Kick-off: tethered research rotorcraft on its whirling arm

Our insect-vision group needs an indoor rotorcraft that follows terrain by what its own small eye sees. A free-flying machine would crash too often to give data, so this one flies laps on a whirling arm round a pole. We build one this year for our own laboratory.

The arm must hold yaw and roll, and leave forward travel, height and body pitch free, for any number of laps.

- Height at the body: 0.5 to 2.5 m. Lean: at least 25° forward and back.
- Speed: normally 2 to 3 m/s, and 6 m/s in the fastest runs, at any height.
- Flying mass of the craft: under 1 kg.
- Everything that moves stays within a 5 m circle. The operator stands outside it.
- Supply: 24 V, 200 W, for two hours without a mains connection, because mains ripple upsets the eye.
- The rig stands on a finished floor that we may not drill, and takes a push of 150 N at its top. It weighs under 100 kg in all, and no single piece is over 50 kg.
- A power cut at full height must not break anything. The emergency stop follows ISO 13850, and nothing restarts by itself.
- Given: a row of 20 photodiodes at 1 mm pitch in a 28 x 10 mm package, and an 8 mm lens whose middle sits 13 mm in front of it. They look 40° below level, with 8° of trim each way. Signals go to our rack by a 37-way D connector.
- Dry room, 15 to 30 °C, a few hours a week.

Materials and bought parts should stay under 6,000 euros.

We have a general institute workshop: welding, printing, sheet metal, woodwork, lathes, mills and an electronics bench. Local firms do casting, moulding, plating, grinding and cutting for us, and we buy from the model, bearing and automation trades.

---

**Two metres of height inside a five-metre circle**

The craft must climb 2 m while its body stays upright. One stiff arm would roll the craft as it rises. A carriage on a mast keeps it upright, but the mast must be over 2.5 m tall, and a push up there tips a light stand easily. I choose a pantograph: parallel rods on pivots 120 mm apart, so the end piece stays upright at every height.

With 1,700 mm between axles and ±36° of swing, the travel is 2 x 1,700 x sin 36° = 1,998 mm. The rotor axis stands 320 mm beyond the tip axles, so the blade tips reach 2.19 m and the vane's tell-tale 2.2 m. A 2.1 m arm would put the tips at 2.59 m, outside the circle.

Two lower rods lie 62 mm apart and one upper rod runs between them. The pair takes the rotor's reaction torque, 0.32 N m / 0.062 m = 5 N per rod, so the craft needs no tail rotor. The rods are bought carbon tube, 16 x 14 mm. An 8 x 6 mm carbon side rod carries the craft, with the end plate 117 mm clear of the blade tips.

**What the rotor should carry**

I could balance the craft on the arm. Then the rotor would hardly work, and without downwash nothing could tilt the body. So the two steel weights balance only the bare arm: 4.0 kg x 0.205 m = 0.82 kg m, or 0.48 kg at the tip. The rotor carries the craft and its cables, about 10 N.

With a 340 mm rotor, 10 N takes 68 W of ideal power. At 60% efficiency that is 113 W, or 0.18 N m at 6,000 rpm, against 0.27 N m rated. At 15 N the ideal power is 124 W, which uses up the 200 W. A 250 mm rotor would need 169 W ideal for the same thrust, which is too much. A 500 mm rotor would save power but halve the wake pressure that I want for steering.

A bought brushless motor with a 3.7:1 planetary gearbox drives the rotor, so the motor gives only 0.27 / 3.7 = 0.073 N m. The blades are a ready-made balanced pair, which serves the cost aim.

Each 10 g blade, with its centre about 100 mm out, pulls 0.01 x 0.1 x 628² = 395 N. The grip and its bolt bring that to about 490 N. This passes through a thrust bearing to an M2.5 end screw: 490 / 3.39 mm² = 145 MPa, against 640 MPa yield for class 8.8, which the order must name. The grips are turned and milled from 7075 aluminium, and the spindles are turned from 42CrMo4.

Collective pitch runs from 0 to 20°. Spinning blades try to flatten themselves: 10 g x (30²/12 + 6²) mm² x 628² x sin 20° cos 20° = 0.14 N m each. The 10 mm pitch arms have a level reach of 9.4 mm at that angle, so the two ask 30 N of the pushrod. A 4.5 mm servo horn turns that into 0.14 N m, against 0.15 N m rated. An 8 mm horn would need 0.24 N m.

**Tilting the body**

A cyclic swashplate would tilt the thrust directly, but it needs more servos and a costlier head. I hang a vane in the wake instead, 124 x 93 mm, with a foam core, plywood ribs and spars, and a hand-set bronze flap. Its shaft lies 22 mm behind the nose, near the quarter chord, so a standard servo turns it easily through ±47°.

The vane works 90 mm below the body pivot. I estimate that a craft leaning 20° at cruising speed rights itself with up to 0.085 N m, so the vane must give 0.94 N. On its area that is 82 Pa, or about 12 m/s of wake at a lift coefficient of 1. The wake leaves the disc at 6.8 m/s and can reach twice that further down, but it also narrows, and the vane's outer part may miss it. Narrowed to 120 mm radius, it covers 68 mm of the span: at best 111 Pa x 68 mm x 93 mm = 0.70 N. The 25° asked for takes 0.94 x sin 25° / sin 20° = 1.16 N. At 0.5 m and 3 m/s the outward pull lifts the craft with 18 x tan 36° x (3/6)² = 3.3 N, which leaves the rotor 6.7 / cos 25° = 7.4 N and the vane 0.70 x 7.4 / 10 = 0.52 N, so the chord must grow to at least 93 x 1.16 / 0.52 = 207 mm. A longer chord alone won't do: at 3 m/s and 25° the wake trails back by atan (2.7 / 12.9) = 12°, while the vane's tail swings forward and out of it. Chord, span and place have to be worked out together. This is the design's most doubtful point, and I want it on a thrust stand first.

**Frame and pivot**

The frame is a routed 4 mm plywood plate with the motor clamped in its window, and a 3 mm carrier glued behind. Its corner in the pivot fork is 4 mm aluminium, glued into a notch and onto the carrier. That lap is 425 mm², and a hard landing shears it with about 0.6 MPa. The plate weighs about 25 g with its corner; all in aluminium it would be 75 g. The eye housing is printed nylon, because its chamber, nose and handle are awkward to mill. An arc-shaped key in a slotted brass bracket limits its tilt to ±10°.

The body turns on two small ball bearings 11 mm apart. A hard landing puts 35 N on the craft, so the inner one sees 35 x 70.5 / 11 = 224 N, against about 350 N static. The side rod sees 35 N x 259 mm / 34.4 mm³ = 264 MPa. Carbon tube with its fibres lengthwise bears over 600 MPa, so that lay has to be ordered. A pin in a slotted plate stops the lean at 30°.

**Falling, tipping and stopping**

After a power cut at the top, 10 N falls 2 m: 20 J. Rubber alone would throw the arm back, so a 30 J hydraulic shock absorber works over the last 14° at each end, with rubber bumpers as hard stops. Over 19.5 mm the mean force is 1,030 N, or 515 N on each main bearing, against 840 N static.

The base is an 8 mm steel plate, 880 x 760 mm, at 42 kg. Two 12 V car batteries stand on it as supply and ballast. They cost less than a special pack with dead weight beside it. The pole is steel tube, welded to a flange and to a bored collar for the head.

**Current and signals round endless laps**

Sending the supply through the pole bearings would save a part, but 8.3 A over eight to ten balls is about 1 A through each tiny contact, and the races would pit. The supply crosses two 20 A ways of a capsule slip ring, and the signals use most of its 36 small ways. An acetal cartridge and spacer keep current out of the bearings.

Supply and signals run along different lower rods. Three loose turns of cable in the pole let the head be lifted far enough to reach its plugs. The control station stands 2.75 m from the pole. Its start button closes a contactor that holds itself, so after any loss of supply the craft stays dead.

**Putting it together**

The welded pole goes on the base, then the switch box and batteries. The pole head is built on the bench and dropped into the collar. I cut the three rods as one bundle and bond them with all blocks already on their axles, so that the parts hold each other true while the glue cures. The craft is built apart, hung by one bolt and wired. Blades come next, and the battery clamps last. A broken blade means a new balanced pair, held by two bolts. It leaves at 63 m/s with 20 J, so the operator stands behind a screen: two panels sawn from 4 mm polycarbonate sheet, 450 mm wide and 1.9 m high, screwed to an aluminium angle. That 4 mm stops a blade edge-on isn't shown: the sheet maker's impact figure has to exceed 20 J. Its corner points at the pole, so it covers both sides. It stands by itself, but 86 N x 0.11 m / 1.9 m = 5 N at its top tips it, and it could fall into the rotor's path. So its top has to be fixed to a wall or the ceiling before anything flies. It takes 8.8 kg of the rig's last 12 kg. A magnetic switch on the room's door opens the stop circuit, and its latching magnet keeps the door shut. It is drawn behind the station, and its lead is cut to reach the door.

**Check against the memo**

A vane that can hold the lean, a motor strong enough for steady laps at the top and a fixing for the screen's top are still missing from the model below; all three hold up its release.

- Height: met to within 2 mm, 0.500 to 2.498 m at the body pivot. Below 0.87 m and above 2.13 m the arm leans on an absorber's return spring, so control there is to be tested.
- Yaw and roll held, endless laps: met, with the plate's corner in aluminium. Lean: the pivot allows ±30°, but by sum the vane can't hold 20° at cruising speed: missed. A larger one has to be worked out, and whether it can hold 25° at speed is to be tested.
- Speed: 2 to 3 m/s needs the larger vane, then is to be tested. At 2.5 m and 3 m/s, leaning 20°, the rotor must give 13.3 N / cos 20° = 14.2 N, which takes 0.30 N m against 0.27 N m rated: missed for steady laps until a stronger motor is chosen. With its losses it will draw about 240 W, which the batteries give for 2.2 hours. 6 m/s at any height is missed. At the low end the outward pull of 18 N lifts the arm with 18 x tan 36° = 13 N, more than the craft weighs. At the top it presses the arm down as hard, and the rotor's 15 N can't carry 10 + 13 N. I expect 0.5 m to hold up to about 4 m/s at best: the arm's own mass pulls the same way and is still to be added. Only a carriage on a mast would cure that: may the fastest runs keep to middle heights?
- Craft mass: 847 g by estimate, to be weighed.
- Circle: met, under 4.6 m even with the tell-tale swung outward. The operator's station is outside it.
- Supply: met. Half of 44 Ah at 8.3 A gives 2.6 hours.
- Push: met by sum for the pole on its base, 867 N x 0.33 m / 1.6 m = 179 N. At the arm's raised tail, 1.76 m up, it is 163 N on an estimated mass, so a pull test must confirm it. The screen tips at 5 N: missed until its top is fixed.
- Rig mass: heaviest piece 42 kg, met. The whole is about 97 kg by estimate with the screen; whether it stays under 100 kg is to be weighed.
- Power cut: not shown. The sums use the absorber's mean force, and a peak 350 / 224 = 1.56 times as high brings the pivot's inner bearing to its limit. The maker's force curve has to be worked in first, drop test to follow.
- Emergency stop: latching, key release, no self-restart; ISO 13850 to be tested on the finished wiring, once performance level c is worked out for the single contactor.
- Eye and rack connector: met, 40° ±10°, lens at 13 mm, 37 ways.
- Dry room: met. Plywood, card and unsealed bearings rely on it.
- Cost: not costed; the parts list has to be priced against 6,000 euros before release. Bought blades and servos, car batteries as ballast, plywood and the vane serve it.

The vane's authority is a weak spot that I don't accept as drawn. The collective servo's thin margin stays open: pitch arms, ball studs and friction aren't in its sum. They have to be added, and a stronger servo fitted if the total passes 0.15 N m. I accept the single bolt in the pivot fork. A hard landing presses 35 N x 45 mm / 5.5 mm = 286 N onto half the floor of the fork's slot, about 23 MPa and more at its end. A plywood edge could crush there, and the craft would hang a few degrees off upright. The arm must hold roll, so this corner of the plate is aluminium, which bears over 200 MPa.

design.py (build123d, millimetres) builds the pieces and their assembly, and ends with product, the parts list, where each made piece names the folder of its shop programs. Its other words: bodies: what moves as one, the first standing still; joins: how the copies of a body hold; joints: a tree, each at 0 in the pose drawn; stops: copies that meet at the end of a range; loops: pins that close a linkage; couples: gears, screws, belts and cables; followers: pushed along until they touch; cables: drawn only; order: each copy with the way it comes from, and how far; show: about six seconds of the product at work; yearly: how many are made in a year; spec: the ratings, loads, sizes and flows of such a product; drives: what moves each axis; tools: tool points with their payload; unit: two parts of one bought reducer or screw. Part 1 of 5:

FILE: design.py
"""Tethered single-rotor research craft with an optic-flow eye, on its pantograph whirling arm.

The craft rests at the arm's lowest position. Its places are given from the middle of the rotor hub:
x toward the pole, y to the back, z up. It flies toward -y.
"""
import math
from functools import cache

from build123d import *


# ---------------------------------------------------------------- fits and threads
SEAT_FIT = 0.01  # off a shaft that sits in a bearing or a hub
RUN_FIT = 0.04  # off a shaft that runs in a bush
GLUE_FIT = 0.06  # off a bonded spigot
TUBE_FIT = 0.1  # between a carbon tube and what is bonded in or on it
BEARING_BOND = 0.02  # on a seat or off an axle whose bearing is fixed with retaining compound
PIN_BOND = 0.05  # on a hole whose pin is fixed likewise
RUBBER_GRIP = 0.5  # by which a rubber sleeve or liner is squeezed or stretched
PRINT_FIT = 0.5  # on a printed pocket
LEAD_IN = 0.3
EDGE_BREAK = 0.5  # on the rig's steel edges that a hand meets
PITCH = {2: 0.4, 2.5: 0.45, 3: 0.5, 4: 0.7, 5: 0.8, 6: 1, 8: 1.25}
TAP_DRILL = {2: 1.6, 2.5: 2.05, 3: 2.5, 4: 3.3, 5: 4.2, 6: 5, 8: 6.8}
CLEAR = {2: 2.4, 2.5: 2.9, 3: 3.4, 4: 4.5, 5: 5.5, 6: 6.6, 8: 9}
SUNK_HEAD = {2.5: 5.6, 5: 11.2}  # ISO 10642
DRILL_ANGLE = 118
WOOD_PILOT, WOOD_PILOT_DEPTH = 1.6, 8  # for tapping screws of 2.2

# ---------------------------------------------------------------- rotor head
ROTOR_D = 340
BLADE_PITCH, PITCH_LOW, PITCH_HIGH = 16, 0, 20
HUB_D, HUB_L = 10.5, 16
SHAFT_D, SHAFT_FLATS = 4, 3.2
GRIP_GAP = 0.5
GRIP_L, GRIP_BOLT, GRIP_FLOOR, GRIP_CHEEKS = 33, 27.5, 17, 11
GRIP_NECK_D, GRIP_WAIST_D, GRIP_D, GRIP_TIP_D = 11.6, 12, 13.5, 11.4
GRIP_SWELL, GRIP_FLAT_FROM, GRIP_TIP_R = 12, 22, 6.2
GRIP_SLOT, FORK_SLOT, FORK_D = 5, 4.1, 14
ARM_R, ARM_W, ARM_L = 10, 5, 6  # the grip's pitch arm
GRIP_LIP, GRIP_LIP_BORE = 2, 6.4
GRIP_BEARING = (4, 8, 3)  # MR84 bore, outside, width
THRUST_W, SHIM = 3.5, 0.5  # F4-8M thrust bearing
SPINDLE_D, SPINDLE_COLLAR_D, SPINDLE_FLATS, SPINDLE_THREAD_L = 4, 5.4, 4.5, 5.5
SPINDLE_RELIEF_D, SPINDLE_RELIEF_W, SPINDLE_TAP = 3.1, 1.2, 6.5
GRIP_STACK = 2 * GRIP_BEARING[2] + THRUST_W + 2 * SHIM
END_FLOAT = 0.2  # of a grip on its spindle, so that the end screw loads no ball
BLADE_LEAD, BLADE_CHORD, BLADE_T, BLADE_EDGE = 9, 30, 4, 0.8
BLADE_ROOT_T, BLADE_ROOT_BACK, BLADE_ROOT_L, BLADE_FULL_AT = GRIP_SLOT, 8.5, 7, 22
BLADE_TIP_ROUND = [(10, 0), (6, 1.2), (3, 4), (1, 8), (0, 13)]  # from the tip, leading edge set back
BOLT_HOLE = 3.1
BOLT_R = HUB_L / 2 + GRIP_GAP + GRIP_BOLT
BLADE_L = ROTOR_D / 2 - BOLT_R
BALL_D, LINK_L, LINK_T, LINK_EYE_D, LINK_FOOT_D, LINK_W = 4.8, 20, 3, 8, 5.4, 3.4
PIN_D = 2

# ---------------------------------------------------------------- pitch slider and its pushrod
YOKE_W, YOKE_L, YOKE_H, YOKE_PIN, YOKE_SLOT, YOKE_SLOT_FROM = 9, 26, 9, 6, 3.2, 5.2
COLLAR_D, COLLAR_H = 12, 10
COLLAR_LUG_X, COLLAR_LUG_W, COLLAR_LUG_Y = -3, 5, 9
SLIDER_BEARING = (6, 10, 3)  # MR106
SLIDER_SEAT = SLIDER_BEARING[1] + BEARING_BOND
SLEEVE_FLANGE_D, SLEEVE_FLANGE_H, SLEEVE_STEP_D, SLEEVE_PITCH, SLEEVE_THREAD_L = 9, 2, 7.2, 0.5, 10
ROD_END_L, ROD_END_T, ROD_END_EYE_D, ROD_END_W, ROD_END_BORE, ROD_END_TAP = 20, 4, 7, 4.4, 3.5, 8.5
ROD_BUSH_FLANGE_D, ROD_BUSH_FLANGE_H, ROD_BUSH_L, ROD_BUSH_BORE, PUSHROD_L = 5, 0.5, 4.2, 2.1, 52
BALL_Y, BALL_Z = ARM_R * math.cos(math.radians(BLADE_PITCH)), -ARM_R * math.sin(math.radians(BLADE_PITCH))
LINK_PIN_Z = BALL_Z - math.sqrt(LINK_L**2 - (ARM_R - BALL_Y) ** 2)
YOKE_Z = LINK_PIN_Z - YOKE_PIN
COLLAR_Z = YOKE_Z - SHIM - COLLAR_H

# ---------------------------------------------------------------- rotor drive
ADAPTER_TOP, ADAPTER_L, ADAPTER_D, ADAPTER_TIP_D, ADAPTER_CONE = -45, 38, 15, 6, 21
ADAPTER_SCREWS = (4.5, 13)  # above its lower end
OUTPUT_D, OUTPUT_FLATS, OUTPUT_SOCKET = 6, 5, 9  # gearbox shaft
ADAPTER_Z = ADAPTER_TOP - ADAPTER_L
SHAFT_Z = ADAPTER_Z + OUTPUT_SOCKET
SHAFT_L = HUB_D / 2 - SHAFT_Z
SHAFT_FLAT_AT, SHAFT_FLAT_L = (ADAPTER_SCREWS[1] - OUTPUT_SOCKET, -SHAFT_Z), 4
MOTOR_D, MOTOR_TOP, MOTOR_L, MOTOR_CAP = 37.5, -112, 54, 8.5
MOTOR_BEARING, STATOR_D, STATOR_L, MAGNET_D = (5, 11, 5), 35, 28, 16
FLANGE_D, FLANGE_H, RING_D, RING_H, NOSE_D, NOSE_H, BOSS_D, BOSS_H = 35, 6, 28, 5, 31, 10, 17.5, 6.5
GEAR_MODULE, SUN_TEETH, RING_TEETH, GEAR_W = 0.4, 20, 54, 7
OUTPUT_BEARING = (6, 13, 5)
GEAR_RATIO = 1 + RING_TEETH / SUN_TEETH
CLAMP_X, CLAMP_Z, CLAMP_W, CLAMP_T, LINER_T, LINER_W = 27.5, -121.5, 13, 1.2, 1.5, 17
PAD_D, PAD_T, PAD_CUT = 17, 1.5, 5.5

# ---------------------------------------------------------------- frame
PLATE_T, CARRIER_T = 4, 3
PLATE_LEFT, PLATE_RIGHT, PLATE_TOP, PLATE_BOTTOM = -44, 55.5, -72, -183
PLATE_TOP_LEFT, PLATE_TOP_RIGHT, SHOULDER_LEFT, SHOULDER_RIGHT = -37, 42, -92, -112
THROAT, THROAT_END, WINDOW, WINDOW_TOP, WINDOW_BOTTOM = 10.5, -83, 20, -94, -173
ROUTER_R = 2.2  # left by the cutter
SPARE_HOLE_Z = -155
CORNER_LEFT, CORNER_TOP, CORNER_BOTTOM = 27, -160, -188  # the plate's aluminium corner, which sits in the pivot fork
PIVOT_Z = -168
FORK_X = PLATE_RIGHT + GRIP_FLOOR
FORK_BOLT_X = FORK_X - GRIP_BOLT
PLATE_FRONT, PLATE_BACK, CARRIER_BACK = -PLATE_T / 2, PLATE_T / 2, PLATE_T / 2 + CARRIER_T
CARRIER_TOP, CARRIER_BOTTOM = -161, -318
CARRIER_RIGHT_EDGE = [(34, CARRIER_TOP), (34, -177), (PLATE_RIGHT, -177), (PLATE_RIGHT, -224), (43, -234), (43, -291), (30, -300), (30, CARRIER_BOTTOM)]
CARRIER_LEFT_EDGE = [(-29, CARRIER_BOTTOM), (-29, -290), (-41, -284), (-41, -250), (PLATE_LEFT, -246), (PLATE_LEFT, CARRIER_TOP)]

# ---------------------------------------------------------------- servos (standard size, holes 48 x 10)
SERVO_L, SERVO_W, SERVO_H, SERVO_LUG_Z, SERVO_LUG_T, SERVO_LUGS_L = 40, 19.8, 35, 26.5, 2.5, 54
SERVO_HOLES, SERVO_OFFSET, HORN_TOP, HORN_T = (48, 10), 8, 42, 2
SERVO_GAP, BEARER_T = 0.3, 8
COLLECTIVE_X, COLLECTIVE_Z, COLLECTIVE_ARM, COLLECTIVE_ARM_T = -29.5, -110, 4.5, 4.8
POST_W, POST_WAIST, POST_NOTCH_R, POST_HOUSING, HOUSING_W = 18, 12, 5, 2, BEARER_T + 0.2
ROD_Y = COLLAR_LUG_Y + ROD_BUSH_L / 2
COLLECTIVE_Y = COLLAR_LUG_Y + ROD_BUSH_L + HORN_TOP
POST_L = COLLECTIVE_Y - SERVO_LUG_Z - SERVO_LUG_T - (PLATE_BACK - POST_HOUSING)
POST_Z = [COLLECTIVE_Z - SERVO_OFFSET + s * (SERVO_L / 2 + SERVO_GAP + BEARER_T / 2) for s in (1, -1)]
VANE_SERVO_X, VANE_SERVO_Z, HORN_D, CRANK_R = -2.5, -297, 20, 8
BEARER_X, BEARER_L, BEARER_H, BEARER_SCREW = VANE_SERVO_X - SERVO_LUG_Z, 22, 20, 12
BLOCK_L, BLOCK_H = 16, 19
BLOCK_Z = VANE_SERVO_Z + SERVO_OFFSET + SERVO_L / 2 + SERVO_GAP
BEARER_Z = VANE_SERVO_Z + SERVO_OFFSET - SERVO_L / 2 - SERVO_GAP
LUG_HOLE = (SERVO_HOLES[0] - SERVO_L) / 2 - SERVO_GAP  # from the bearer's inner face

# ---------------------------------------------------------------- vane
VANE_Y, VANE_Z, VANE_ROOT = PLATE_BACK - BEARER_H / 2, -258, -52
VANE_SPAN, VANE_CHORD, VANE_NOSE, VANE_TAIL, VANE_RANGE = 124, 93, 22, 33, 47
VANE_T, VANE_TAIL_T, VANE_TAPER_FROM = 11, 5, 3
RIB_T, SPAR_W = 1.5, 3
CORE_L = VANE_SPAN - 2 * RIB_T
SKIN_FROM, SKIN_W, SKIN_L, SKIN_T, SKIN_INSET = 15, 18, 113, 0.5, 7
HINGE_AT, FLAP_T, FLAP_GAP, FLAP_GRIP, FLAP_CURL, FLAP_RANGE = 35.5, 0.3, 0.3, 0.4, 250, [-97, 157]
KNUCKLE_W, KNUCKLE_RELIEF, FLAP_SLEEVE_D = 6, 1, 4
FLAP_R, FLAP_W, FLAP_L = (FLAP_SLEEVE_D - FLAP_GRIP) / 2, VANE_CHORD - VANE_NOSE - HINGE_AT, CORE_L - 2 * FLAP_GAP
DISC_D, DISC_T = 28, 5
VANE_SHAFT_D, VANE_SOCKET, VANE_SHAFT_END = 4, 36, -9.5
BUSH_D, BUSH_L, BUSH_FLANGE_D, BUSH_FLANGE_H = 6, 5, 7.5, 1
CLIP_GROOVE_D, CLIP_T, CLIP_PLAY = 3.2, 0.6, 0.1  # DIN 6799
VANE_SHAFT_L = VANE_SHAFT_END - (VANE_ROOT - RIB_T - VANE_SOCKET + 1)
CLIP_X = [BEARER_X + BLOCK_L + BUSH_FLANGE_H + CLIP_PLAY + CLIP_T, BEARER_X - BUSH_FLANGE_H - CLIP_PLAY]
WIRE_D, WIRE_HOLE, WIRE_R, WIRE_LEG, WIRE_TAIL = 1.5, 1.6, 1.5, 4.5, 4.5
TAIL_POCKET_D, TAIL_POCKET_DEPTH, TAIL_POCKET_OFFSET = 9, 3, 2.5
WIRE_L = VANE_Z - VANE_SERVO_Z
WIRE_X = (VANE_ROOT + DISC_T + VANE_SERVO_X - HORN_TOP) / 2
TAG_W, TAG_TOP_W, TAG_L, TAG_T, THREAD_L, THREAD_D = 11, 3, 23, 0.5, 46, 0.5
PATCH, THREAD_ZIGZAG = (19, 32, 0.1), [(1, 28), (16, 24), (7, 20), (16, 17), (3, 13), (13, 8)]  # the thread's end is taped to the flap

# ---------------------------------------------------------------- eye
EYE_X, EYE_PIVOT_Y, EYE_PIVOT_Z, EYE_TILT, EYE_RANGE = 12.5, -24, -317, 40, 10
PIXELS, PIXEL_PITCH, PIXEL_W, LENS_DISTANCE = 20, 1, 0.8, 13
ARRAY_L, ARRAY_W, ARRAY_T, ARRAY_PINS = 28, 10, 3, (7.62, 2.54, 2, 11)  # 22-pin dual-in-line package
LENS_D, LENS_EDGE, LENS_SAG, LENS_STOP, LENS_RING_H = 8, 1.6, 0.35, 6, 2.2
EYE_LEFT, EYE_RIGHT, EYE_LOW, EYE_HIGH, EYE_BACK_T = -8, 16.5, -19, 23, 3
EYE_NOSE_BASE, EYE_NOSE_TIP, EYE_NOSE_L = (15, 26), 13, 16
EYE_BOSS_D, EYE_BOSS_X, EYE_BOSS_Z, INSERT_D, INSERT_L = 9, -9, 5, 4, 4
EYE_KEY_W, EYE_KEY_R, EYE_KEY_ARC, EYE_SLOT_W = 2.4, 6, 36, 3
EYE_SCREWS, EYE_COVER_T = [(6.5, 19), (12, -9)], 1.5
HANDLE_ROOT, HANDLE_L, HANDLE_LEAN = (9.5, -16.5), 32, -9.5
BRACKET_T, BRACKET_FOOT, BRACKET_W, BRACKET_Z, BRACKET_EYE_D = 1.5, 22, 21, -305.5, 12
BRACKET_HOLES = [(9, 6), (17, -6)]
BRACKET_X = EYE_X + EYE_BOSS_X + BRACKET_T
P_CLIP_D, P_CLIP_REACH, P_CLIP_W, P_CLIP_T = 7, 11.5, 8, 0.6

# ---------------------------------------------------------------- electronics on the craft
TAPE_W, TAPE_L, TAPE_T = 18, 20, 2
SHIELD_T, SHIELD_GAP, FOIL_T = 1.5, 1, 0.15
GYRO_X, GYRO_Z, GYRO_W, GYRO_H, GYRO_DEPTH = -31, -218, 24, 56, 22
TILT_X, TILT_Z, TILT_W, TILT_H, TILT_DEPTH, TILT_BEVEL = 48, -207, 47, 33, 30, 72
GYRO_LAP, TILT_LAP, TILT_END_LAP = 14, 9, 10  # the foil's seams, from the top and from the right end
ESC_T, ESC_TOP, ESC_WAIST, ESC_BOTTOM, ESC_LEFT, ESC_RIGHT, ESC_BULGE = 14, -184, -231, -268, -8, 21, 27
ESC_CREASE, CREASE_W, CREASE_DEPTH = [(16, -196), (14, -231), (20, -251), (20, -262)], 0.8, 0.4
TIE_Z, TIE_W, TIE_T = -227, 2.5, 1
RECEIVER_X, RECEIVER_Z, RECEIVER = -14, -208, (48, 32, 16)
BOARD_T, BOARD_Z, BOARD_H, BOARD_SPACER, BOARD_HOLE = 1.6, -262, 56, 4, 2.7
AMP_X, AMP_W, AMP_HOLES = 6, 70, (62, 48)
AMP_PLUGS = {"eye": (-8, -22), "signals": (0, 22), "supply": (19, -22), "gyro": (21, 22), "tilt": (-22, 22), "tacho": (-31, 12)}
REGULATOR_X, REGULATOR_W = AMP_X + AMP_HOLES[0] / 2, 17
REGULATOR_PLUGS = {"supply": (-3.8, 3.5), "servos": (-4, -16.5), "eye": (4, -16.5)}
GYRO_LEAD, TILT_LEAD, SUPPLY_LEAD, LEAD_HOLE, SUPPLY_HOLE = (GYRO_X, -229), (31, -197), (16, -216), 4, 8
TACHO_SCREW = (45, -121)
PLUG_AT, PLUG_LEAN, PLUG_W, PLUG_T, PLUG_L, SOCKET_L = (48.5, -231), 9, 14, 8, 27, 20
PLUG_PIN_D, PLUG_NOSE_L, PLUG_SHROUD, LATCH, LATCH_CATCH = 3.5, 8, 1, (6, 18, 1.2), 3
HALL_AT, HALL_LEAN, HALL_W, HALL_L, HALL_T, HALL_WAYS, HALL_PITCH = (-4, -206), 9, 14.5, 15.5, 5, 5, 2.5
LAMP_AT, LAMP_LEAN, LAMP_L = (-38, -80), 21, 19
SENSOR_X, SENSOR = 13.5, (6, 7, 9)

# ---------------------------------------------------------------- body pivot
BODY_RANGE = 30
FITTING_D, FITTING_L, FITTING_TIP_D, FITTING_CONE, FITTING_FLAT = 11, 17.5, 8.5, 4, 4
PIVOT_BEARING, PIVOT_END_BEARING, PIVOT_STACK = (6, 12, 4), (4, 11, 4), 15  # MR126 and 694
JOURNAL_STEP_D, JOURNAL_TAP, SCREW_RELIEF_R, SCREW_RELIEF = 7.2, 6.5, 4, 1
SIDE_ROD_D, SIDE_ROD_BORE, SPIGOT_L = 8, 6, 24
FITTING_X = FORK_X + GRIP_GAP
STOP_SCREWS, STOP_BLOCK, STOP_T, STOP_HOLE = (5.5, 11.5), (12, 8, 9), 3, 2.7
STOP_W, STOP_SLOT_W, STOP_RAIL, STOP_PIN_D, STOP_PIN_L, STOP_PIN_DEPTH = 27, 4.5, 3, 3, 12, 4.5
STOP_PIN_X = -GRIP_GAP - ARM_L / 2
STOP_REACH = FITTING_FLAT + STOP_BLOCK[2] + STOP_T
STOP_SLOT_L = 2 * (STOP_REACH * math.tan(math.radians(BODY_RANGE)) + STOP_PIN_D / 2 / math.cos(math.radians(BODY_RANGE)))

# ---------------------------------------------------------------- pantograph arm: 1.7 m, heights 0.5 to 2.5 m
ARM_LENGTH, ELEVATION, LOWEST = 1700, 36, 500
ROTOR_Z = LOWEST - PIVOT_Z
ARM_SPACING, ROD_D, ROD_BORE, ROD_RISE, ROD_TAIL = 120, 16, 14, 15, 280
PIVOT_BLOCK, AXLE_D, AXLE_BEARING, BEARING_FLANGE = (28, 22, 34), 6, (6, 13, 5), (15, 1)  # F686
ROOT_BLOCK, MAIN_D, MAIN_BEARING, MAIN_FLANGE = (164, 22, 55), 10, (10, 19, 5), (21, 1)  # F6800
ROOT_SHOULDER, SEAT_DEPTH, VENT_D = 27, 25, 6  # the rods end on shoulders, which set the axles' distance
UPPER_ROOT_BLOCK = (2 * (ROOT_SHOULDER + SEAT_DEPTH), *PIVOT_BLOCK[1:])
ROD_L, TAIL_L = ARM_LENGTH - ROOT_SHOULDER - PIVOT_BLOCK[0] / 2 + SEAT_DEPTH, ROD_TAIL - ROOT_SHOULDER
BLOCK_SCREW_L, CHEEK_T = 5, 6
BLOCK_BELOW, ROOT_BELOW = AXLE_D / 2 + BLOCK_SCREW_L, MAIN_D / 2 + BLOCK_SCREW_L
AXLE_SEAT, MAIN_SEAT, ROD_SEAT, WEIGHT_BORE = AXLE_BEARING[1] + BEARING_BOND, MAIN_BEARING[1] + BEARING_BOND, ROD_D + TUBE_FIT, ROD_D + 0.2
CHEEK_Y = PIVOT_BLOCK[1] / 2 + SHIM + BEARING_FLANGE[1]
LOWER_ROD_Y = CHEEK_Y + CHEEK_T + BEARING_FLANGE[1] + SHIM + PIVOT_BLOCK[1] / 2
LONG_AXLE, SHORT_AXLE = 2 * LOWER_ROD_Y + PIVOT_BLOCK[1], 48
END_X, END_T, END_BASE, END_LOW, END_APEX, END_R = 287, 3, 124, -60, 180, 8
LUG_L, LUG_W, LUG_SCREWS, LUG_TAP, SIDE_ROD_RISE = 30, 22, 14, 8, 40
LUG_PIN_D, LUG_PIN_L, LUG_PIN_HOLE = 3, 8, 6.5
SOCKET_D, SOCKET_H, SOCKET_FLANGE_D, SOCKET_FLANGE_H, SOCKET_PCD = 12, 28, 28, 3, 20
TIP_X, TIP_Z = END_X + END_T + LUG_L, LOWEST - SIDE_ROD_RISE
POLE_X = TIP_X + ARM_LENGTH * math.cos(math.radians(ELEVATION))
AXLE_Z = TIP_Z + ARM_LENGTH * math.sin(math.radians(ELEVATION))
WEIGHT, WEIGHT_AT, WEIGHT_SCREW_L = (55, 100, 50), 205, 16  # they balance the bare arm only: the rotor carries the whole craft
TAIL_TAP = 12
BUMPER_D, BUMPER_AT = 16, 62
BUMPER = Vector(BUMPER_AT, -ROOT_BELOW - BUMPER_D / 2).rotate(Axis.Z, -ELEVATION)
CHEEK_BASE, CHEEK_LOW, CHEEK_KNEES, CHEEK_TOP_R, CHEEK_SCREW, CHEEK_SCREW_Z = 104, -82, (-40, -62), 18, 20, -70
STRIKER_AT, BUFFER_X, BUFFER_SCREWS, WING_R = (72, 33), 78.5, 23, 5
BUFFER_D, BUFFER_PITCH, BUFFER_L, BUFFER_STROKE, BUFFER_SPARE = 14, 1.5, 100, 20, 0.5  # the bumpers are met before the stroke ends
PLUNGER_D, PLUNGER_CAP_D, PLUNGER_CAP_H = 4, 12, 12
BUFFER_BLOCK, BUFFER_BLOCK_Z = (38, 2 * CHEEK_Y, CHEEK_KNEES[0] - CHEEK_KNEES[1]), sum(CHEEK_KNEES) / 2
BUFFER_TOP = Vector(*STRIKER_AT).rotate(Axis.Z, -ELEVATION).Y - MAIN_D / 2 - PLUNGER_CAP_H - BUFFER_SPARE
POT_D, POT_T, POT_SCREWS = 20, 9, 26
ARM_TIES = (500, 850, 1200, 1550)
COUPLING_D, COUPLING_SOCKET_L, COUPLING_PLUG_L, COUPLING_AT, COUPLING_TIES = 14, 40, 45, 175, (152, 200)  # signal connectors
SUPPLY_TIE_W, SUPPLY_TIE_AT = 4, 15  # each side of a supply connector's latch

# ---------------------------------------------------------------- pole head, pole and base
POLE_D, POLE_WALL = 88.9, 3.2
TURRET_D, TURRET_T, TURRET_BOSS_D, TURRET_BOSS_H = 88, 6, 60, 24
MAST_D, MAST_BORE, MAST_COLLAR_D, MAST_COLLAR_H, MAST_THREAD_L, MAST_PITCH, MAST_END_D, MAST_END_L = 20, 12, 30, 4, 15, 1, 18, 23
MAST_FLATS, MAST_FLAT_L = 18, 6  # for the turret's set screws
UPPER_BEARING, LOWER_BEARING, BEARING_SPACING = (25, 47, 12), (20, 47, 14), 30  # 6005 and 6204
INSULATOR_FLANGE_D, INSULATOR_FLANGE_H = 31, 9
SPACER_FIT, SPACER_HOLE = 0.2, 6
POLE_COLLAR_D, POLE_SEAT, POLE_RECESS_D, POLE_RECESS, POLE_SEAT_FIT = 100, 82, 90, 6, 0.2
CARTRIDGE_D, CARTRIDGE_H, CARTRIDGE_SPIGOT_D, CARTRIDGE_SPIGOT_L, CARTRIDGE_BORE = 89, 48, POLE_SEAT - POLE_SEAT_FIT, 28, 41
PRELOAD_SPRING = (27, 20.4, 2)  # outside, bore, fitted height
ENCODER_D, ENCODER_H, ENCODER_SCREWS, ENCODER_FLANGE_H = 50, 16, 58, 2
SLIP_D, SLIP_L, SLIP_FLANGE_D, SLIP_FLANGE_H, SLIP_PCD = 25.4, 89, 44, 2, 35  # one-inch capsule for supply and signals
SLIP_PLATE_D, SLIP_PLATE_T, SLIP_PLATE_PCD, SLIP_SPACER, SLIP_LEAD, SLIP_LEAD_D = 78, 3, 66, 22, (-30, 0), 8
BEARING_STACK = UPPER_BEARING[2] + BEARING_SPACING + LOWER_BEARING[2]
INSULATOR_L = INSULATOR_FLANGE_H + UPPER_BEARING[2] + 3
SPACER_SCREW_Z = -UPPER_BEARING[2] - BEARING_SPACING / 2
TURRET_Z = AXLE_Z + CHEEK_LOW - TURRET_T
MAST_Z = TURRET_Z - MAST_COLLAR_H
HEAD_Z = MAST_Z - INSULATOR_FLANGE_H
HEAD_BOTTOM = HEAD_Z - CARTRIDGE_H - CARTRIDGE_SPIGOT_L
BASE, FOOT_D, FOOT_H, BASE_MARGIN, ANCHOR_D = (880, 760, 8), 30, 10, 30, 11
POLE_FLANGE_D, POLE_FLANGE_T, POLE_PCD, POLE_LEAD_Z = 170, 10, 140, 60
BASE_TOP = FOOT_H + BASE[2]
POLE_L = round(HEAD_BOTTOM - BASE_TOP - POLE_FLANGE_T, 1)
BATTERY, BATTERY_X, BATTERY_Y, BATTERY_POST = (207, 175, 190), 230, 90, (80, 55)  # size L1
BAR, BAR_RODS, BAR_ROD_L = (400, 30, 4), 376, 195
BOX_AT, BOX, BOX_T, BOX_FOOT, BOX_SCREWS, RELIEF = (-80, -190), (140, 100, 80), 1.5, 16, (100, 118), 0.5
FUSE_AT, COIL_FUSE_AT, DSUB_AT, GROMMETS_Y, STOP_SOCKET_Y = (35, -20), (8, -20), (0, 28), (22, -22), 12
FUSE_HOLE, DSUB_HOLE, DSUB_SCREWS, GROMMET_HOLE, STOP_SOCKET_HOLE = 12.5, (57, 12), 63.5, 20, 16.3  # DC-37 and M16 cut-outs
CONTACTOR, CONTACTOR_AT, CONTACTOR_SCREWS, CONTACTOR_FOOT = (32, 36, 40), (-35, -14), 50, 2
STATION, STATION_LID, STATION_BUTTONS, GLAND_L = (106, 68, 53), 20, 42, 22
STATION_R, STATION_TURN = 2750, 200  # the rotor's tips sweep a circle of 2190
SCREEN_AT, SCREEN_W, SCREEN_T, SCREEN_H, SCREEN_GAP = 200, 450, 4, 1900, 8  # the station's lead passes between the panels, under the angle
ANGLE_W, ANGLE_T, ANGLE_LIFT, ANGLE_HOLE, ANGLE_HOLES = 30, 2, 20, 19, (100, 525, 950, 1375, 1800)  # the holes lie evenly about half height
DOOR_SWITCH, DOOR_AT = (36, 13, 26), (-400, 150)  # its true place is at the room's door

BELOW = (Align.CENTER, Align.CENTER, Align.MAX)
ABOVE = (Align.CENTER, Align.CENTER, Align.MIN)


# ================================================================ shared features
def frame(origin, z, x=None):
    """A place whose z axis points along z."""
    return Location(Plane(origin, x_dir=x, z_dir=z))


def polar(radius, count, start=0):
    return [(radius * math.cos(a), radius * math.sin(a)) for a in (math.radians(start + k * 360 / count) for k in range(count))]


def corners(width, height):
    return [(sx * width / 2, sy * height / 2) for sx in (-1, 1) for sy in (-1, 1)]


def turned(*points):
    """Revolves a half section of (diameter, z) points about Z."""
    with BuildSketch(Plane.XZ) as half:
        Polygon(*[(d / 2, z) for d, z in points], align=None)
    revolve(half.sketch, Axis.Z)


def drilled(d, depth):
    """A blind hole with the drill's point, down from each current location."""
    Cylinder(d / 2, depth, align=BELOW, mode=Mode.SUBTRACT)
    with Locations(Location((0, 0, -depth), (180, 0, 0))):
        Cone(d / 2, 0, d / 2 / math.tan(math.radians(DRILL_ANGLE / 2)), align=ABOVE, mode=Mode.SUBTRACT)


def bored(d, depth):
    """A flat-ended or through hole, down from each current location."""
    Cylinder(d / 2, depth, align=BELOW, mode=Mode.SUBTRACT)


def lead_in(d):
    """Breaks the mouth of a hole at each current location."""
    Cone(d / 2, d / 2 + LEAD_IN, LEAD_IN, align=BELOW, mode=Mode.SUBTRACT)


def core_depth(size, depth):
    """How deep a blind hole is drilled for a thread of that depth."""
    return depth + 3 * PITCH[size]


def tapped(size, depth):
    drilled(TAP_DRILL[size], core_depth(size, depth))
    bored(size, depth)


def ring(outside, inside, height):
    with BuildPart() as part:
        Cylinder(outside / 2, height, align=ABOVE)
        Hole(inside / 2)
    return part.part


def bush_outline(outside, length, flange_d, flange_h):
    """The flange lies below z = 0, the shank above, with a lead-in."""
    return [(outside - LEAD_IN, length), (outside, length - LEAD_IN), (outside, 0), (flange_d, 0), (flange_d, -flange_h)]


def sleeve(outline, bore=0):
    """A turned piece from its outline of (diameter, z), which runs from one end to the other."""
    with BuildPart() as part:
        turned((bore, outline[0][1]), *outline, (bore, outline[-1][1]))
    return part.part


def pin_outline(d, length, edge):
    return [(d - 2 * edge, length), (d, length - edge), (d, edge), (d - 2 * edge, 0)]


def bent_strip(t, r, legs):
    """The section of a flange that starts along +x at the origin: legs are (bend angle, straight length)."""
    at, way = Vector(0, 0), Vector(1, 0)
    with BuildSketch() as section:
        with BuildLine():
            Line(at, (0, t))
            for angle, length in legs:
                up = way.rotate(Axis.Z, 90)
                centre = at + up * (r + t if angle > 0 else -r)
                swing = lambda p, share: centre + (p - centre).rotate(Axis.Z, angle * share)
                way = way.rotate(Axis.Z, angle)
                for p in (at, at + up * t):
                    ThreePointArc(p, swing(p, 0.5), swing(p, 1))
                    if length:
                        Line(swing(p, 1), swing(p, 1) + way * length)
                at = swing(at, 1) + way * length
            Line(at, at + way.rotate(Axis.Z, 90) * t)
        make_face()
    return section.sketch


def tray_base(width, height, t):
    """The flat part of a folded box of those outside sizes; the bend radius is one thickness."""
    return width - 4 * t, height - 4 * t


def tray(width, height, t, walls):
    """A folded box, open toward +z; walls are the legs on the +x, +y, -x and -y sides."""
    flat = tray_base(width, height, t)
    with BuildPart() as part:
        Box(*flat, t, align=ABOVE)
        for k, legs in enumerate(walls):
            side = Rot(0, 0, 90 * k) * Pos(flat[k % 2] / 2, 0, 0) * Location(Plane.XZ)
            extrude(side * bent_strip(t, t, legs), flat[1 - k % 2] / 2 - RELIEF, both=True)
    return part.part


# ================================================================ rotor head
def airfoil(x, lead, trail, thick):
    """A symmetric blade section across the span at x, with a blunt trailing edge."""
    stations = [(1 - math.cos(math.pi * k / 9)) / 2 for k in range(10)]
    naca = lambda s: 5 * (0.2969 * math.sqrt(s) - 0.126 * s - 0.3516 * s**2 + 0.2843 * s**3 - 0.1036 * s**4)
    upper = [(lead - s * (lead - trail), (thick - 0.3 * BLADE_EDGE) * naca(s) + s * BLADE_EDGE / 2) for s in stations]
    with BuildSketch(Plane.YZ.offset(x)) as section:
        with BuildLine():
            skin = Spline(*upper[::-1], *[(y, -z) for y, z in upper[1:]])
            Line(skin @ 1, skin @ 0)
        make_face()
    return section.sketch


@cache
def make_blade():
    """Span along x from the bolt, leading edge toward +y. Its root fills the grip's slot, so that the bolt clamps it."""
    trail = BLADE_LEAD - BLADE_CHORD
    sections = [airfoil(BLADE_ROOT_L - 1, BLADE_LEAD - 0.2, -BLADE_LEAD + 0.2, BLADE_ROOT_T - 0.3), airfoil(BLADE_FULL_AT, BLADE_LEAD, trail, BLADE_T)]
    sections += [airfoil(BLADE_L - back, BLADE_LEAD - sweep, trail, BLADE_T * (1 - sweep / BLADE_CHORD)) for back, sweep in BLADE_TIP_ROUND]
    with BuildPart() as part:
        loft(sections, ruled=True)
        with BuildSketch() as root:
            with Locations(((BLADE_ROOT_L - BLADE_ROOT_BACK) / 2, 0)):
                Rectangle(BLADE_ROOT_L + BLADE_ROOT_BACK, 2 * BLADE_LEAD)
            fillet(root.vertices().group_by(Axis.X)[0], BLADE_ROOT_BACK)
        extrude(amount=BLADE_ROOT_T / 2, both=True)
        Hole(BOLT_HOLE / 2)
    return part.part


# As turned, from the fork's tips to the flange that becomes the arm: (diameter, z)
GRIP_OUTLINE = [(GRIP_TIP_D, GRIP_L), (GRIP_D, GRIP_FLOOR), (GRIP_D, GRIP_SWELL), (GRIP_WAIST_D, ARM_L)]
FORK_OUTLINE = [(GRIP_TIP_D, GRIP_L), (FORK_D, GRIP_FLOOR), (FORK_D, ARM_L)]


def grip_arm(neck):
    """The neck with its pitch arm toward +x."""
    with BuildSketch() as arm:
        Circle(neck / 2)
        with Locations((ARM_R / 2, 0)):
            SlotCenterToCenter(ARM_R, ARM_W)
        fillet(arm.vertices().filter_by(lambda v: 0 < v.X < neck / 2 and abs(v.Y) > 1), 3.2)
    return arm.sketch


def grip_body(outline, neck, slot, flat_from):
    """Feathering axis along z from the hub end, bolt along y."""
    with BuildPart() as part:
        turned((0, GRIP_L), *outline, (0, ARM_L))
        extrude(grip_arm(neck), ARM_L)
        with Locations((0, 0, GRIP_L)):
            Box(2 * GRIP_D, slot, GRIP_L - GRIP_FLOOR, align=BELOW, mode=Mode.SUBTRACT)
        with Locations(*[(0, s * (GRIP_CHEEKS + GRIP_D) / 2, flat_from) for s in (1, -1)]):
            Box(GRIP_D, GRIP_D, GRIP_L, align=ABOVE, mode=Mode.SUBTRACT)
        with BuildSketch(Plane.XZ):
            with Locations((0, GRIP_BOLT)):
                Rectangle(2 * GRIP_D, GRIP_D, align=(Align.CENTER, Align.MIN))
                Circle(GRIP_TIP_R, mode=Mode.SUBTRACT)
                Circle(1.5)
        extrude(amount=GRIP_D, both=True, mode=Mode.SUBTRACT)
    return part.part


@cache
def make_blade_grip():
    with BuildPart() as part:
        add(grip_body(GRIP_OUTLINE, GRIP_NECK_D, GRIP_SLOT, GRIP_FLAT_FROM))
        with Locations((0, 0, GRIP_L)):
            bored(GRIP_BEARING[1], GRIP_L - GRIP_LIP)
            bored(GRIP_LIP_BORE, GRIP_L)
        with Locations((ARM_R, 0, ARM_L)):
            bored(2, ARM_L)  # M2 for the ball stud
    return part.part


FORK_RECESS_D, FORK_RECESS_END, STOP_PIN_HOLE = 8, GRIP_FLOOR + 0.5, STOP_PIN_DEPTH + 0.3
FORK_SEATS = [(PIVOT_BEARING[1] + BEARING_BOND, PIVOT_BEARING[2]), (PIVOT_END_BEARING[1] + BEARING_BOND, PIVOT_STACK + 0.2)]  # diameter and depth


@cache
def make_pivot_fork():
    """Bored from the neck, so that its cheeks are solid; the plate's aluminium corner fits the slot."""
    with BuildPart() as part:
        add(grip_body(FORK_OUTLINE, FORK_D, FORK_SLOT, GRIP_FLOOR))
        with Locations(Rot(180, 0, 0)):
            for seat in FORK_SEATS:
                bored(*seat)
            lead_in(FORK_SEATS[0][0])
            bored(FORK_RECESS_D, FORK_RECESS_END)
        with Locations(frame((ARM_R + ARM_W / 2, 0, ARM_L / 2), (1, 0, 0))):
            drilled(STOP_PIN_D + PIN_BOND, STOP_PIN_HOLE)
    return part.part


HUB = [(d, z - HUB_L / 2) for d, z in pin_outline(HUB_D, HUB_L, LEAD_IN)]
SPINDLE_SOCKET = SPINDLE_THREAD_L + 1


@cache
def make_hub():
    """Feathering axis along z, rotor shaft along x, set screws along y."""
    half = HUB_L / 2
    with BuildPart() as part:
        add(sleeve(HUB))
        with Locations((0, 0, half), frame((0, 0, -half), (0, 0, -1))):
            bored(TAP_DRILL[4], half)
            bored(4, SPINDLE_SOCKET)
        Cylinder(SHAFT_D / 2, HUB_D + 1, rotation=(0, 90, 0), mode=Mode.SUBTRACT)
        Cylinder(1.5, HUB_D + 1, rotation=(90, 0, 0), mode=Mode.SUBTRACT)
    return part.part


SPINDLE_COLLAR_H = GRIP_GAP + GRIP_LIP - END_FLOAT
SPINDLE_L = SPINDLE_COLLAR_H + END_FLOAT + GRIP_STACK
SPINDLE_JOURNAL = [(d, z + SPINDLE_COLLAR_H) for d, z in bush_outline(SPINDLE_D - SEAT_FIT, END_FLOAT + GRIP_STACK, SPINDLE_COLLAR_D, SPINDLE_COLLAR_H)]
SPINDLE_STUB = [(3, -SPINDLE_THREAD_L), (4, 0.5 - SPINDLE_THREAD_L), (4, -SPINDLE_RELIEF_W), (SPINDLE_RELIEF_D, -SPINDLE_RELIEF_W), (SPINDLE_RELIEF_D, 0)]


@cache
def make_spindle():
    """M4 stub below z = 0, then the collar with its spanner flats and the journal."""
    with BuildPart() as part:
        add(sleeve(SPINDLE_JOURNAL + SPINDLE_STUB[::-1]))
        with Locations((0, 0, SPINDLE_L)):
            tapped(2.5, SPINDLE_TAP)
        with Locations(*[(0, s * (SPINDLE_FLATS / 2 + 1), 0) for s in (1, -1)]):
            Box(SPINDLE_COLLAR_D, 2, SPINDLE_COLLAR_H, align=ABOVE, mode=Mode.SUBTRACT)
    return part.part


@cache
def make_yoke():
    with BuildPart() as part:
        with BuildSketch():
            RectangleRounded(YOKE_W, YOKE_L, 1.5)
            with Locations(*[(0, s * (YOKE_SLOT_FROM + YOKE_L / 2)) for s in (1, -1)]):
                SlotOverall(YOKE_L, YOKE_SLOT, rotation=90, mode=Mode.SUBTRACT)
            Circle(SLIDER_BEARING[0] / 2, mode=Mode.SUBTRACT)  # M6 x 0.5
        extrude(amount=YOKE_H)
        with Locations(*[frame((YOKE_W / 2, s * ARM_R, YOKE_PIN), (1, 0, 0)) for s in (1, -1)]):
            bored(PIN_D + PIN_BOND, YOKE_W)
    return part.part


SLEEVE_L, SLEEVE_D = COLLAR_H + SHIM + YOKE_H, SLIDER_BEARING[0] - SEAT_FIT
SLEEVE = [(SLEEVE_D - 0.8, SLEEVE_L), (SLEEVE_D, SLEEVE_L - 0.4), (SLEEVE_D, 0), (SLEEVE_STEP_D, 0), (SLEEVE_STEP_D, -SHIM), (SLEEVE_FLANGE_D, -SHIM), (SLEEVE_FLANGE_D, -SHIM - SLEEVE_FLANGE_H)]
SLIDER_SPACER = (SLEEVE_STEP_D + 0.4, SLIDER_BEARING[0] + 0.1, COLLAR_H - 2 * SLIDER_BEARING[2])


@cache
def make_slider_sleeve():
    """z = 0 at the shoulder under the collar's bearings; M6 x 0.5 at the top."""
    return sleeve(SLEEVE, SHAFT_D)


@cache
def make_slider_spacer():
    return ring(*SLIDER_SPACER)


@cache
def make_collar():
    with BuildPart() as part:
        with BuildSketch() as outline:
            Circle(COLLAR_D / 2)
            with Locations((COLLAR_LUG_X, 1)):
                Rectangle(COLLAR_LUG_W, COLLAR_LUG_Y - 1, align=(Align.CENTER, Align.MIN))
            fillet(outline.vertices().filter_by(lambda v: 2 < v.Y < COLLAR_D / 2), 2.2)
        extrude(amount=COLLAR_H)
        Hole(SLIDER_SEAT / 2)
        with Locations((0, 0, COLLAR_H), Rot(180, 0, 0)):
            lead_in(SLIDER_SEAT)
        with Locations(frame((COLLAR_LUG_X, COLLAR_LUG_Y, COLLAR_H / 2), (0, 1, 0))):
            bored(2, COLLAR_LUG_Y - 2)
    return part.part


@cache
def make_rod_end():
    """Eye along z at the origin, shank along +x, tapped M2."""
    with BuildPart() as part:
        with BuildSketch() as outline:
            Circle(ROD_END_EYE_D / 2)
            Rectangle(ROD_END_L, ROD_END_W, align=(Align.MIN, Align.CENTER))
            fillet(outline.vertices().filter_by(lambda v: 0 < v.X < ROD_END_EYE_D / 2), 3)
        extrude(amount=ROD_END_T / 2, both=True)
        Hole(ROD_END_BORE / 2)
        with Locations(frame((ROD_END_L, 0, 0), (1, 0, 0))):
            tapped(2, ROD_END_TAP)
    return part.part


ROD_BUSH = bush_outline(ROD_END_BORE - RUN_FIT, ROD_BUSH_L, ROD_BUSH_FLANGE_D, ROD_BUSH_FLANGE_H)


@cache
def make_rod_bush():
    return sleeve(ROD_BUSH, ROD_BUSH_BORE)


SHAFT = pin_outline(SHAFT_D - 3 * SEAT_FIT, SHAFT_L, LEAD_IN)


@cache
def make_rotor_shaft():
    """A pair of flats for the adapter (across x) and a pair for the hub (across y)."""
    with BuildPart() as part:
        add(sleeve(SHAFT))
        for z, start in zip(SHAFT_FLAT_AT, (0, 90)):
            with Locations((0, 0, z)), PolarLocations(SHAFT_FLATS / 2 + 1, 2, start):
                Box(2, SHAFT_D, SHAFT_FLAT_L, mode=Mode.SUBTRACT)
    return part.part


ADAPTER = [(ADAPTER_TIP_D, ADAPTER_L), (ADAPTER_D, ADAPTER_L - ADAPTER_CONE), (ADAPTER_D, LEAD_IN), (ADAPTER_D - 2 * LEAD_IN, 0)]


@cache
def make_adapter():
    """The speed sensor sees its two upper set screws as dark marks."""
    with BuildPart() as part:
        add(sleeve(ADAPTER, SHAFT_D))
        with Locations((0, 0, ADAPTER_L)):
            lead_in(SHAFT_D)
        with Locations(Rot(180, 0, 0)):
            bored(OUTPUT_D, OUTPUT_SOCKET)
            lead_in(OUTPUT_D)
        with Locations(*[frame((ADAPTER_D / 2, 0, z), (1, 0, 0)) for z in ADAPTER_SCREWS]):
            bored(3, ADAPTER_D)
    return part.part


# ================================================================ frame
def concave_fillets(sketch):
    """The corners of a routed outline in which the cutter leaves its radius."""
    face = sketch.face()
    inside = lambda v: sum(face.is_inside(Vector(v) + Vector(*p) * 0.2) for p in polar(1, 36, 3)) > 18
    return sketch.vertices().filter_by(inside)


@cache
def make_frame_plate():
    """Drawn in the craft's x and z; z = 0 is its back."""
    window = [(THROAT, PLATE_TOP), (THROAT, THROAT_END), (WINDOW, WINDOW_TOP), (WINDOW, WINDOW_BOTTOM)]
    with BuildPart() as part:
        with BuildSketch() as outline:
            Polygon((PLATE_TOP_LEFT, PLATE_TOP), (PLATE_LEFT, SHOULDER_LEFT), (PLATE_LEFT, PLATE_BOTTOM), (CORNER_LEFT, PLATE_BOTTOM), (CORNER_LEFT, CORNER_TOP), (PLATE_RIGHT, CORNER_TOP),
                    (PLATE_RIGHT, SHOULDER_RIGHT), (PLATE_TOP_RIGHT, PLATE_TOP), *window, *[(-x, z) for x, z in window[::-1]], align=None)
            fillet(concave_fillets(outline.sketch), ROUTER_R)
        extrude(amount=PLATE_T)
        with Locations(*[(s * CLAMP_X, z) for s in (1, -1) for z in (CLAMP_Z, SPARE_HOLE_Z)]):
            Hole(CLEAR[4] / 2)
        with Locations(TACHO_SCREW):
            Hole(CLEAR[2.5] / 2)
        with Locations(*[(COLLECTIVE_X, z) for z in POST_Z]):  # housings for the servo posts
            Box(3 * POST_W, HOUSING_W, POST_HOUSING, align=ABOVE, mode=Mode.SUBTRACT)
    return part.part


@cache
def make_plate_corner():
    """Fills the plate's notch and sits in the pivot fork; drawn like the plate."""
    with BuildPart() as part:
        with BuildSketch() as outline:
            with Locations((CORNER_LEFT, CORNER_BOTTOM)):
                Rectangle(PLATE_RIGHT - CORNER_LEFT, CORNER_TOP - CORNER_BOTTOM, align=(Align.MIN, Align.MIN))
            fillet(outline.vertices().group_by(Axis.X)[0], ROUTER_R)
            with Locations((PLATE_RIGHT - SCREW_RELIEF + SCREW_RELIEF_R, PIVOT_Z)):  # room for the pivot's screw
                Circle(SCREW_RELIEF_R, mode=Mode.SUBTRACT)
        extrude(amount=PLATE_T)
        with Locations((FORK_BOLT_X, PIVOT_Z)):
            Hole(BOLT_HOLE / 2)
    return part.part


BOARD_SCREWS = [(AMP_X + x, BOARD_Z + z) for x, z in corners(*AMP_HOLES)]
BRACKET_SCREWS = [(BRACKET_X + x, BRACKET_Z + z) for x, z in BRACKET_HOLES]
BEARER_SCREWS = [(BEARER_X + BEARER_SCREW, BLOCK_Z + BEARER_T / 2), (BEARER_X + BEARER_SCREW, BEARER_Z - BEARER_T / 2)]
TIE_HOLES = [(ESC_LEFT - TIE_T / 2, TIE_Z), (ESC_RIGHT + TIE_T / 2, TIE_Z)]

@cache
def make_carrier():
    """Drawn in the craft's x and z."""
    with BuildPart() as part:
        with BuildSketch() as outline:
            Polygon((-WINDOW - 3, CARRIER_TOP), (-WINDOW - 3, WINDOW_BOTTOM), (WINDOW + 3, WINDOW_BOTTOM), (WINDOW + 3, CARRIER_TOP), *CARRIER_RIGHT_EDGE, *CARRIER_LEFT_EDGE, align=None)
            fillet(concave_fillets(outline.sketch), ROUTER_R)
        extrude(amount=CARRIER_T)
        with Locations(*BOARD_SCREWS[2:], *BRACKET_SCREWS):
            Hole(CLEAR[2.5] / 2)
        with Locations(*[(x, z, CARRIER_T) for x, z in BOARD_SCREWS[:2]]):
            CounterSinkHole(CLEAR[2.5] / 2, SUNK_HEAD[2.5] / 2, counter_sink_angle=90)
        with Locations(*BEARER_SCREWS):
            Hole(CLEAR[2] / 2)
        with Locations(GYRO_LEAD, TILT_LEAD, *TIE_HOLES):
            Hole(LEAD_HOLE / 2)
        with Locations(SUPPLY_LEAD):
            Hole(SUPPLY_HOLE / 2)
    return part.part


@cache
def make_ear_pad():
    """Cut straight on the side toward the motor, -x."""
    with BuildPart() as part:
        Cylinder(PAD_D / 2, PAD_T, align=ABOVE)
        split(bisect_by=Plane.YZ.offset(-PAD_CUT))
        Hole(2)
    return part.part


@cache
def make_foam_tape():
    with BuildPart() as part:
        Box(TAPE_W, TAPE_L, TAPE_T, align=ABOVE)
    return part.part


@cache
def make_servo_post():
    """z = 0 is the face toward the servo, the screws enter the +y end; the notch lets the pushrod pass."""
    with BuildPart() as part:
        with BuildSketch():
            Rectangle(POST_W, POST_L, align=(Align.CENTER, Align.MIN))
            with Locations((POST_WAIST - POST_W / 2, ROD_Y - PLATE_BACK + POST_HOUSING)):
                SlotOverall(POST_W, 2 * POST_NOTCH_R, align=(Align.MIN, Align.CENTER), mode=Mode.SUBTRACT)
        extrude(amount=BEARER_T)
        with Locations(*[frame((s * SERVO_HOLES[1] / 2, POST_L, LUG_HOLE), (0, 1, 0)) for s in (1, -1)]):
            drilled(WOOD_PILOT, WOOD_PILOT_DEPTH)
    return part.part


def bearer(length, height):
    """x runs from the servo's lug; z = 0 is the face toward the servo, +y the carrier."""
    with BuildPart() as part:
        Box(length, BEARER_H, height, align=(Align.MIN, Align.CENTER, Align.MIN))
        with Locations(*[frame((0, s * SERVO_HOLES[1] / 2, LUG_HOLE), (-1, 0, 0)) for s in (1, -1)]):
            drilled(WOOD_PILOT, WOOD_PILOT_DEPTH)
        with Locations(frame((BEARER_SCREW, BEARER_H / 2, BEARER_T / 2), (0, 1, 0))):
            drilled(WOOD_PILOT, WOOD_PILOT_DEPTH)
    return part.part


@cache
def make_servo_bearer():
    return bearer(BEARER_L, BEARER_T)


@cache
def make_vane_block():
    with BuildPart() as part:
        add(bearer(BLOCK_L, BLOCK_H))
        with Locations(frame((0, 0, VANE_Z - BLOCK_Z), (-1, 0, 0))):
            bored(BUSH_D, BLOCK_L)
    return part.part


# ================================================================ vane: chord along x from the shaft, span along z
def vane_section():
    with BuildSketch() as section:
        with Locations((-SPAR_W / 2, 0)):
            Ellipse(VANE_NOSE - SPAR_W / 2, VANE_T / 2)
            Rectangle(VANE_CHORD, 2 * VANE_T, align=(Align.MIN, Align.CENTER), mode=Mode.SUBTRACT)
        side = [(-SPAR_W / 2, VANE_T / 2), (VANE_TAPER_FROM, VANE_T / 2), (VANE_TAIL, VANE_TAIL_T / 2)]
        Polygon(*side, *[(x, -y) for x, y in side[::-1]], align=None)
    return section.sketch


@cache
def make_vane_core():
    with BuildPart() as part:
        extrude(vane_section(), CORE_L)
        with Locations(*[(0, s * VANE_T / 2, 0) for s in (1, -1)]):
            Box(SPAR_W, 2 * RIB_T, CORE_L, align=ABOVE, mode=Mode.SUBTRACT)
        with Locations(frame((0, 0, 0), (0, 0, -1))):
            drilled(VANE_SHAFT_D, VANE_SOCKET)
    return part.part


@cache
def make_vane_rib():
    with BuildPart() as part:
        with BuildSketch():
            add(vane_section())
            with Locations((VANE_TAIL, 0)):
                Rectangle(HINGE_AT - VANE_TAIL, VANE_TAIL_T, align=(Align.MIN, Align.CENTER))
            with Locations((HINGE_AT, 0)):
                Circle(VANE_TAIL_T / 2 + 0.6)
        extrude(amount=RIB_T)
        Hole((VANE_SHAFT_D + 0.1) / 2)
        with Locations((HINGE_AT, 0)):
            Hole((PIN_D + 0.1) / 2)
    return part.part


@cache
def make_vane_spar():
    with BuildPart() as part:
        Box(CORE_L, SPAR_W, RIB_T, align=(Align.MIN, Align.CENTER, Align.MIN))
    return part.part


@cache
def make_vane_skin():
    with BuildPart() as part:
        Box(SKIN_W, SKIN_L, SKIN_T, align=(Align.MIN, Align.CENTER, Align.MIN))
    return part.part


@cache
def make_flap():
    """The blade runs toward -x; two knuckles squeeze rubber sleeves on the hinge pin, so that it stays set."""
    with BuildPart() as part:
        Box(FLAP_W, FLAP_L, FLAP_T, align=(Align.MAX, Align.CENTER, Align.MIN))
        Box(KNUCKLE_RELIEF, FLAP_L - 2 * KNUCKLE_W, FLAP_T, align=(Align.MAX, Align.CENTER, Align.MIN), mode=Mode.SUBTRACT)
        for s in (1, -1):
            knuckle = Pos(0, s * (FLAP_L - KNUCKLE_W) / 2) * Location(Plane.XZ)
            extrude(knuckle * bent_strip(FLAP_T, FLAP_R, [(FLAP_CURL, 0)]), KNUCKLE_W / 2, both=True)
    return part.part


@cache
def make_flap_pin():
    with BuildPart() as part:
        Cylinder(PIN_D / 2, VANE_SPAN, align=ABOVE)
    return part.part


DISC = pin_outline(DISC_D, DISC_T, 0.5)


@cache
def make_vane_disc():
    """The tail of the wire's Z-bend swings in the pocket on the rib's side."""
    with BuildPart() as part:
        add(sleeve(DISC, VANE_SHAFT_D))
        with Locations((0, CRANK_R)):
            Hole(WIRE_HOLE / 2)
        with Locations((-TAIL_POCKET_OFFSET, CRANK_R, DISC_T)):
            bored(TAIL_POCKET_D, TAIL_POCKET_DEPTH)
    return part.part


CLIP_GROOVE_W = CLIP_T + 0.05
CLIP_GROOVES = [VANE_SHAFT_END - x - (CLIP_GROOVE_W - CLIP_T) / 2 for x in CLIP_X]
VANE_SHAFT = pin_outline(VANE_SHAFT_D - GLUE_FIT, VANE_SHAFT_L, LEAD_IN)


@cache
def make_vane_shaft():
    """z = 0 is the inner end."""
    with BuildPart() as part:
        add(sleeve(VANE_SHAFT))
        with Locations(*[(0, 0, z) for z in CLIP_GROOVES]):
            add(ring(VANE_SHAFT_D + 1, CLIP_GROOVE_D, CLIP_GROOVE_W), mode=Mode.SUBTRACT)
    return part.part


VANE_BUSH = bush_outline(BUSH_D - GLUE_FIT, BUSH_L, BUSH_FLANGE_D, BUSH_FLANGE_H)


@cache
def make_vane_bush():
    return sleeve(VANE_BUSH, VANE_SHAFT_D)


@cache
def make_vane_wire():
    """A Z-bend at each end keeps it in its holes: the lower through the horn (+x), the upper through the vane's disc."""
    with BuildPart() as part:
        with BuildLine(Plane.XZ) as path:
            FilletPolyline((WIRE_LEG, -WIRE_TAIL), (WIRE_LEG, 0), (0, 0), (0, WIRE_L), (-WIRE_LEG, WIRE_L), (-WIRE_LEG, WIRE_L + WIRE_TAIL), radius=WIRE_R)
        with BuildSketch(Plane((WIRE_LEG, 0, -WIRE_TAIL))):
            Circle(WIRE_D / 2)
        sweep(path=path.line)
    return part.part


@cache
def make_tag():
    """The tell-tale's flag; it hangs from the origin."""
    with BuildPart() as part:
        with BuildSketch():
            Polygon((-TAG_TOP_W / 2, 0), (-TAG_W / 2, -TAG_L), (TAG_W / 2, -TAG_L), (TAG_TOP_W / 2, 0), align=None)
        extrude(amount=TAG_T)
    return part.part


# ================================================================ eye, array along y
LENS_SEAT = LENS_DISTANCE - LENS_EDGE / 2


def eye_back():
    with BuildSketch() as outline:
        with Locations(((EYE_LEFT + EYE_RIGHT) / 2, (EYE_LOW + EYE_HIGH) / 2)):
            RectangleRounded(EYE_RIGHT - EYE_LEFT, EYE_HIGH - EYE_LOW, 4)
        with Locations(*EYE_SCREWS):
            Circle(CLEAR[2] / 2, mode=Mode.SUBTRACT)
    return outline.sketch
